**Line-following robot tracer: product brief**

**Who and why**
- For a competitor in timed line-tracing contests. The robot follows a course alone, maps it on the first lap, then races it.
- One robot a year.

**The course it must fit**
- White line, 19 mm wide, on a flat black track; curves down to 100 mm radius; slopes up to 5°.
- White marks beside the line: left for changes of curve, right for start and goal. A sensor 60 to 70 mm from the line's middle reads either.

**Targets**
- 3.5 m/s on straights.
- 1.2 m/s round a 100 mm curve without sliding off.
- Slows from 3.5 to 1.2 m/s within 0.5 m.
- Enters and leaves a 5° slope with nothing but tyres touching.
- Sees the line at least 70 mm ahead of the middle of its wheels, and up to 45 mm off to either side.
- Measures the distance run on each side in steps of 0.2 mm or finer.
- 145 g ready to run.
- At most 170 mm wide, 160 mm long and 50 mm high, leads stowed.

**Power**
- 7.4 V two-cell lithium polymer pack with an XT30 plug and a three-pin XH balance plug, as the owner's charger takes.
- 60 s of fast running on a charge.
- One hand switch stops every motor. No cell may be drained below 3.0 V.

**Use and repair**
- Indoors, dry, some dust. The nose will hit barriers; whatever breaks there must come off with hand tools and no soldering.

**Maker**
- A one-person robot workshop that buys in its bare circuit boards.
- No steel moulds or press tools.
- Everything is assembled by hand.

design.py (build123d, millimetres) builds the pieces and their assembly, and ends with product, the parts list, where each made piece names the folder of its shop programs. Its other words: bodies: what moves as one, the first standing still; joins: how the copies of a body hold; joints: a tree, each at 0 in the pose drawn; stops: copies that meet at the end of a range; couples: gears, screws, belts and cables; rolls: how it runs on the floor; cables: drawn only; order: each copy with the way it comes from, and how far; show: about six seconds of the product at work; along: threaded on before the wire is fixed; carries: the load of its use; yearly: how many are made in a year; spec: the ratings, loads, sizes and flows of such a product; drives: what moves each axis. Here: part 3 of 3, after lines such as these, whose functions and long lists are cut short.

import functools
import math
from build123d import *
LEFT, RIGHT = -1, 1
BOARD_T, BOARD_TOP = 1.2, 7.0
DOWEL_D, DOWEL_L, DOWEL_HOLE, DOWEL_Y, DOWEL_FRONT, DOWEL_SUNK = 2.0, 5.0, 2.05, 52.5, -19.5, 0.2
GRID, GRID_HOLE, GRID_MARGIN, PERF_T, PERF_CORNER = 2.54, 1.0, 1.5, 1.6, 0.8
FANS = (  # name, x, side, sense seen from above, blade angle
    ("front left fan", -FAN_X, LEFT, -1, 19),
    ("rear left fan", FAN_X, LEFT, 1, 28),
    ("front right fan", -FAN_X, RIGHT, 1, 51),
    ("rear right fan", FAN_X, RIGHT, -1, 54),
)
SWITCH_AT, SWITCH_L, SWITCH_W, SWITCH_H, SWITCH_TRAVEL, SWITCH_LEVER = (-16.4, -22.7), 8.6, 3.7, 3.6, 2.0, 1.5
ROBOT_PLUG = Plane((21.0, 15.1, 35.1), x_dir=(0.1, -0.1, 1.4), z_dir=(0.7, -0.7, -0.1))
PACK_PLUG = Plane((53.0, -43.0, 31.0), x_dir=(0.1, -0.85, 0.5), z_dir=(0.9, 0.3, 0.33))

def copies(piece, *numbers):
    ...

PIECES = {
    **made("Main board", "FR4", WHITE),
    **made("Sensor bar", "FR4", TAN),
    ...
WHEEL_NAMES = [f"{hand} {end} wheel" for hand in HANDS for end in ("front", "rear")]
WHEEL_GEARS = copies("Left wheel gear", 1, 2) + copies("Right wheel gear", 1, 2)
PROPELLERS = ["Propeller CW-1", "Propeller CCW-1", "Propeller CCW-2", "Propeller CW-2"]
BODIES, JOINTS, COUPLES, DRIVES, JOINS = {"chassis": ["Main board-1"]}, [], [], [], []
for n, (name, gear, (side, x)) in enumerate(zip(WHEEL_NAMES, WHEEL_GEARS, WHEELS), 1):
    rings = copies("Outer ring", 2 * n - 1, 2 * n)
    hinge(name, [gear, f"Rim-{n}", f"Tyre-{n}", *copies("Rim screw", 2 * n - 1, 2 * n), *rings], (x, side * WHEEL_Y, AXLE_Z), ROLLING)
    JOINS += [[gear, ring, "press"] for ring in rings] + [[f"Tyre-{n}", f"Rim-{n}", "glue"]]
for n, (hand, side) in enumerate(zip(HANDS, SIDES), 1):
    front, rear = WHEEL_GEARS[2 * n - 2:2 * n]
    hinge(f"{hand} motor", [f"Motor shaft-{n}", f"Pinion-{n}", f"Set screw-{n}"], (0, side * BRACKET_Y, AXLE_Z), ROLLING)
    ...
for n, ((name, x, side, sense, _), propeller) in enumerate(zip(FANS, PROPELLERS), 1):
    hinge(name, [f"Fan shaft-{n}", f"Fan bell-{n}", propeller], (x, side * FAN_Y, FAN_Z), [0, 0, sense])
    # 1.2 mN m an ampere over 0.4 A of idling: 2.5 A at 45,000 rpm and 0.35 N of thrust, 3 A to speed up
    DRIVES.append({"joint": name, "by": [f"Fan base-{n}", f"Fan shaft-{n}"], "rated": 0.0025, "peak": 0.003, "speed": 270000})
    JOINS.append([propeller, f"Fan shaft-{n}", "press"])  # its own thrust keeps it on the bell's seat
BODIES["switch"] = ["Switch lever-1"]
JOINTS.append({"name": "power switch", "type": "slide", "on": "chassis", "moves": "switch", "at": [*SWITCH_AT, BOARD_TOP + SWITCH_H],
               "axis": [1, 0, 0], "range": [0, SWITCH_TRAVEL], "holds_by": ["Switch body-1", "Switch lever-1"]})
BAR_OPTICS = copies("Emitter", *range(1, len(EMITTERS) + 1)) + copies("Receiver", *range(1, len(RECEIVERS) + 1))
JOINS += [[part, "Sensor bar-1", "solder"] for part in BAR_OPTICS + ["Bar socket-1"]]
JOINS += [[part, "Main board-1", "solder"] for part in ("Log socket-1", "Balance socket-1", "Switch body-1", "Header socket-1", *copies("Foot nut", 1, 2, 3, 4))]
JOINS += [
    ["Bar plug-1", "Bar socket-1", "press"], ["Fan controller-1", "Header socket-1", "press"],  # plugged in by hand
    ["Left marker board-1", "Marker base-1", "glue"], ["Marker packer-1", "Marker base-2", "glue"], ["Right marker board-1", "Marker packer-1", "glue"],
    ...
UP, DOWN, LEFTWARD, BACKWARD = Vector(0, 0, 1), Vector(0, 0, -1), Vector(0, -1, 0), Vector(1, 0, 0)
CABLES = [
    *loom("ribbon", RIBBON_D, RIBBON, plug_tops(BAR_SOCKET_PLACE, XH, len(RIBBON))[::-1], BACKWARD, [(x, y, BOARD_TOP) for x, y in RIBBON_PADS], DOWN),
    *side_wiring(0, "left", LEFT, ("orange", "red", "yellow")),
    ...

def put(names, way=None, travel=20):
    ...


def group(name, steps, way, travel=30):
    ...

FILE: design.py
def wheel_steps(n, out):
    """Wheel n is built aside, and hung on its axle."""
    inner, outer = (copies("Inner ring", k) + copies("Outer ring", k) for k in (2 * n - 1, 2 * n))
    steps = [put(WHEEL_GEARS[n - 1]), put(inner, -out), put(f"Bearing spacer-{n}", out), put(outer, out),
             *group(f"rim {n}", [put(f"Rim-{n}"), put(f"Tyre-{n}", out)], out), put(copies("Rim screw", 2 * n - 1, 2 * n), -out),
             put(f"Axle-{n}", out, 30), put(f"Axle collar-{n}", -out)]
    return [*group(WHEEL_NAMES[n - 1], steps, out), put(f"Axle nut-{n}", -out, 8)]


def drive_steps(n, hand, side):
    """The board slips in between dowels and axle nuts, and the drive rises into its holes. The front screw then holds it."""
    out, drop = Vector(0, side, 0), BOARD_T + PERF_T - DOWEL_SUNK + 0.1
    steps = [put(f"{hand.title()} bracket-1"), put(copies("Dowel", 2 * n - 1, 2 * n), DOWN),
             put([f"Motor case-{n}", f"Motor cap-{n}", f"Motor shaft-{n}"], -out), put(copies("Motor screw", 2 * n - 1, 2 * n), out),
             put([f"Encoder body-{n}", f"Encoder case-{n}", f"Encoder shaft-{n}"], -out), put(copies("Encoder screw", 2 * n - 1, 2 * n), out),
             put(f"Pinion-{n}", out), put(f"Set screw-{n}", UP), put(f"Encoder gear-{n}", out), put(f"Set screw-{n + 2}", UP),
             *wheel_steps(2 * n - 1, out), *wheel_steps(2 * n, out)]
    return [{"group": f"{hand} drive", "steps": steps}, {"put": [f"@{hand} drive"], "path": [[0, 0, -drop], [0, 50 * side, 0]]},
            put(f"Post screw-{2 * n - 1}", DOWN)]


def marker_steps(n, hand, *layers):
    """The glued stack drops over foot nut and dowel, and its post clamps it."""
    steps = [put(f"Marker base-{n}"), put(copies("Stack pin", 2 * n - 1, 2 * n), UP), *[put(layer, UP) for layer in layers], put(f"Marker sensor-{n}", DOWN)]
    return [*group(f"{hand} marker", steps, UP), put(f"Base washer-{n}", UP), put(f"Post-{2 * n - 1}", UP, 25)]


def rail_steps(n):
    steps = [put(f"Fan rail-{n}")]
    for k in (2 * n - 1, 2 * n):
        steps += [put([f"Fan {part}-{k}" for part in ("base", "stator", "bell", "shaft")], UP), put(copies("Fan screw", *range(4 * k - 3, 4 * k + 1)), DOWN)]
    return [*group(f"rail {n}", steps, UP), put(copies("Nylon nut", 2 * n - 1, 2 * n), UP)]


def plug_steps(name, plug, sleeves, plane, *more):
    return group(name, [put(plug), put(sleeves, -plane.z_dir), *more], UP)


ORDER = [
    put("Main board-1"), put(copies("Foot nut", 1, 2, 3, 4), UP),
    put([f"{kind} socket-{n}" for kind in ("Marker", "Motor", "Encoder") for n in (1, 2)] + ["Log socket-1", "Balance socket-1", "Header socket-1"], UP),
    put(["Switch body-1", "Switch lever-1"], UP), put(copies("Feed socket", 1, 2), UP),
    put("Lead guard-1", UP), put(copies("Guard screw", 1, 2), DOWN), put("Tail skid-1", DOWN),
    *group("fan controller", [put("Fan controller-1"), put(copies("Feed pin", 1, 2), DOWN)], UP),
    *drive_steps(1, "left", LEFT),
    *drive_steps(2, "right", RIGHT),
    put("Cross tie-1", DOWN), put(copies("Post screw", 2, 4), DOWN),
    put(copies("Post washer", 1, 2), UP), put(copies("Post", 2, 4), UP, 25),
    *marker_steps(1, "left", "Left marker board-1"),
    *marker_steps(2, "right", "Marker packer-1", "Right marker board-1"),
    put("Boom-1", UP), put(copies("Boom screw", 1, 2), DOWN), put(copies("Nylon nut", 5, 6), UP),
    put(copies("Bar screw", 1, 2), DOWN), put(copies("Bar spacer", 1, 2), UP),
    *group("bar", [put("Sensor bar-1"), put(BAR_OPTICS + ["Bar socket-1"], DOWN)], UP), put(copies("Nylon nut", 7, 8), UP),
    put("Bar plug-1", BACKWARD, 10),
    put([f"{kind} plug-{n}" for kind in ("Marker", "Motor", "Encoder") for n in (1, 2)], UP),
    *rail_steps(1), *rail_steps(2),
    put("Battery tape-1", UP), put("Battery-1", UP), put("Pack pad-1", UP), put("Balance plug-1", UP), put(copies("Lead sleeve", 1, 2), UP),
    *plug_steps("pack lead", "Pack plug-1", ["Plus sleeve-1", "Plug sleeve-3"], PACK_PLUG),
    *plug_steps("robot lead", "Robot plug-1", copies("Plug sleeve", 1, 2), ROBOT_PLUG, put("Plug patch-1", -ROBOT_PLUG.y_dir)),
    put(PROPELLERS, UP),
]


def fans_turned(turns):
    return {fan[0]: 360 * turns for fan in FANS}


product = {
    "name": "Four-fan line tracer",
    "yearly": 1,
    "pieces": PIECES,
    "bodies": BODIES,
    "joins": JOINS,
    "joints": JOINTS,
    "stops": [{"joint": "power switch", "at": at, "between": ["Switch lever-1", "Switch body-1"]} for at in (0, SWITCH_TRAVEL)],
    "couples": COUPLES,
    "drives": DRIVES,
    "rolls": {"along": [-1, 0, 0], "wheels": [[name, f"Tyre-{n}"] for n, name in enumerate(WHEEL_NAMES, 1)]},
    "cables": CABLES,
    "order": ORDER,
    "carries": [{"on": copies("Fan base", 1, 2, 3, 4), "newtons": 1.4}],  # the fans' downforce
    "show": [
        {"move": {"power switch": SWITCH_TRAVEL}, "seconds": 0.5},
        {"move": fans_turned(3), "seconds": 1.5},
        {"move": {"roll": 160, **fans_turned(12)}, "seconds": 3, "steady": True},
        {"move": fans_turned(14), "seconds": 1},
    ],
    "spec": {"grams": 145, "volts": 7.4},
}
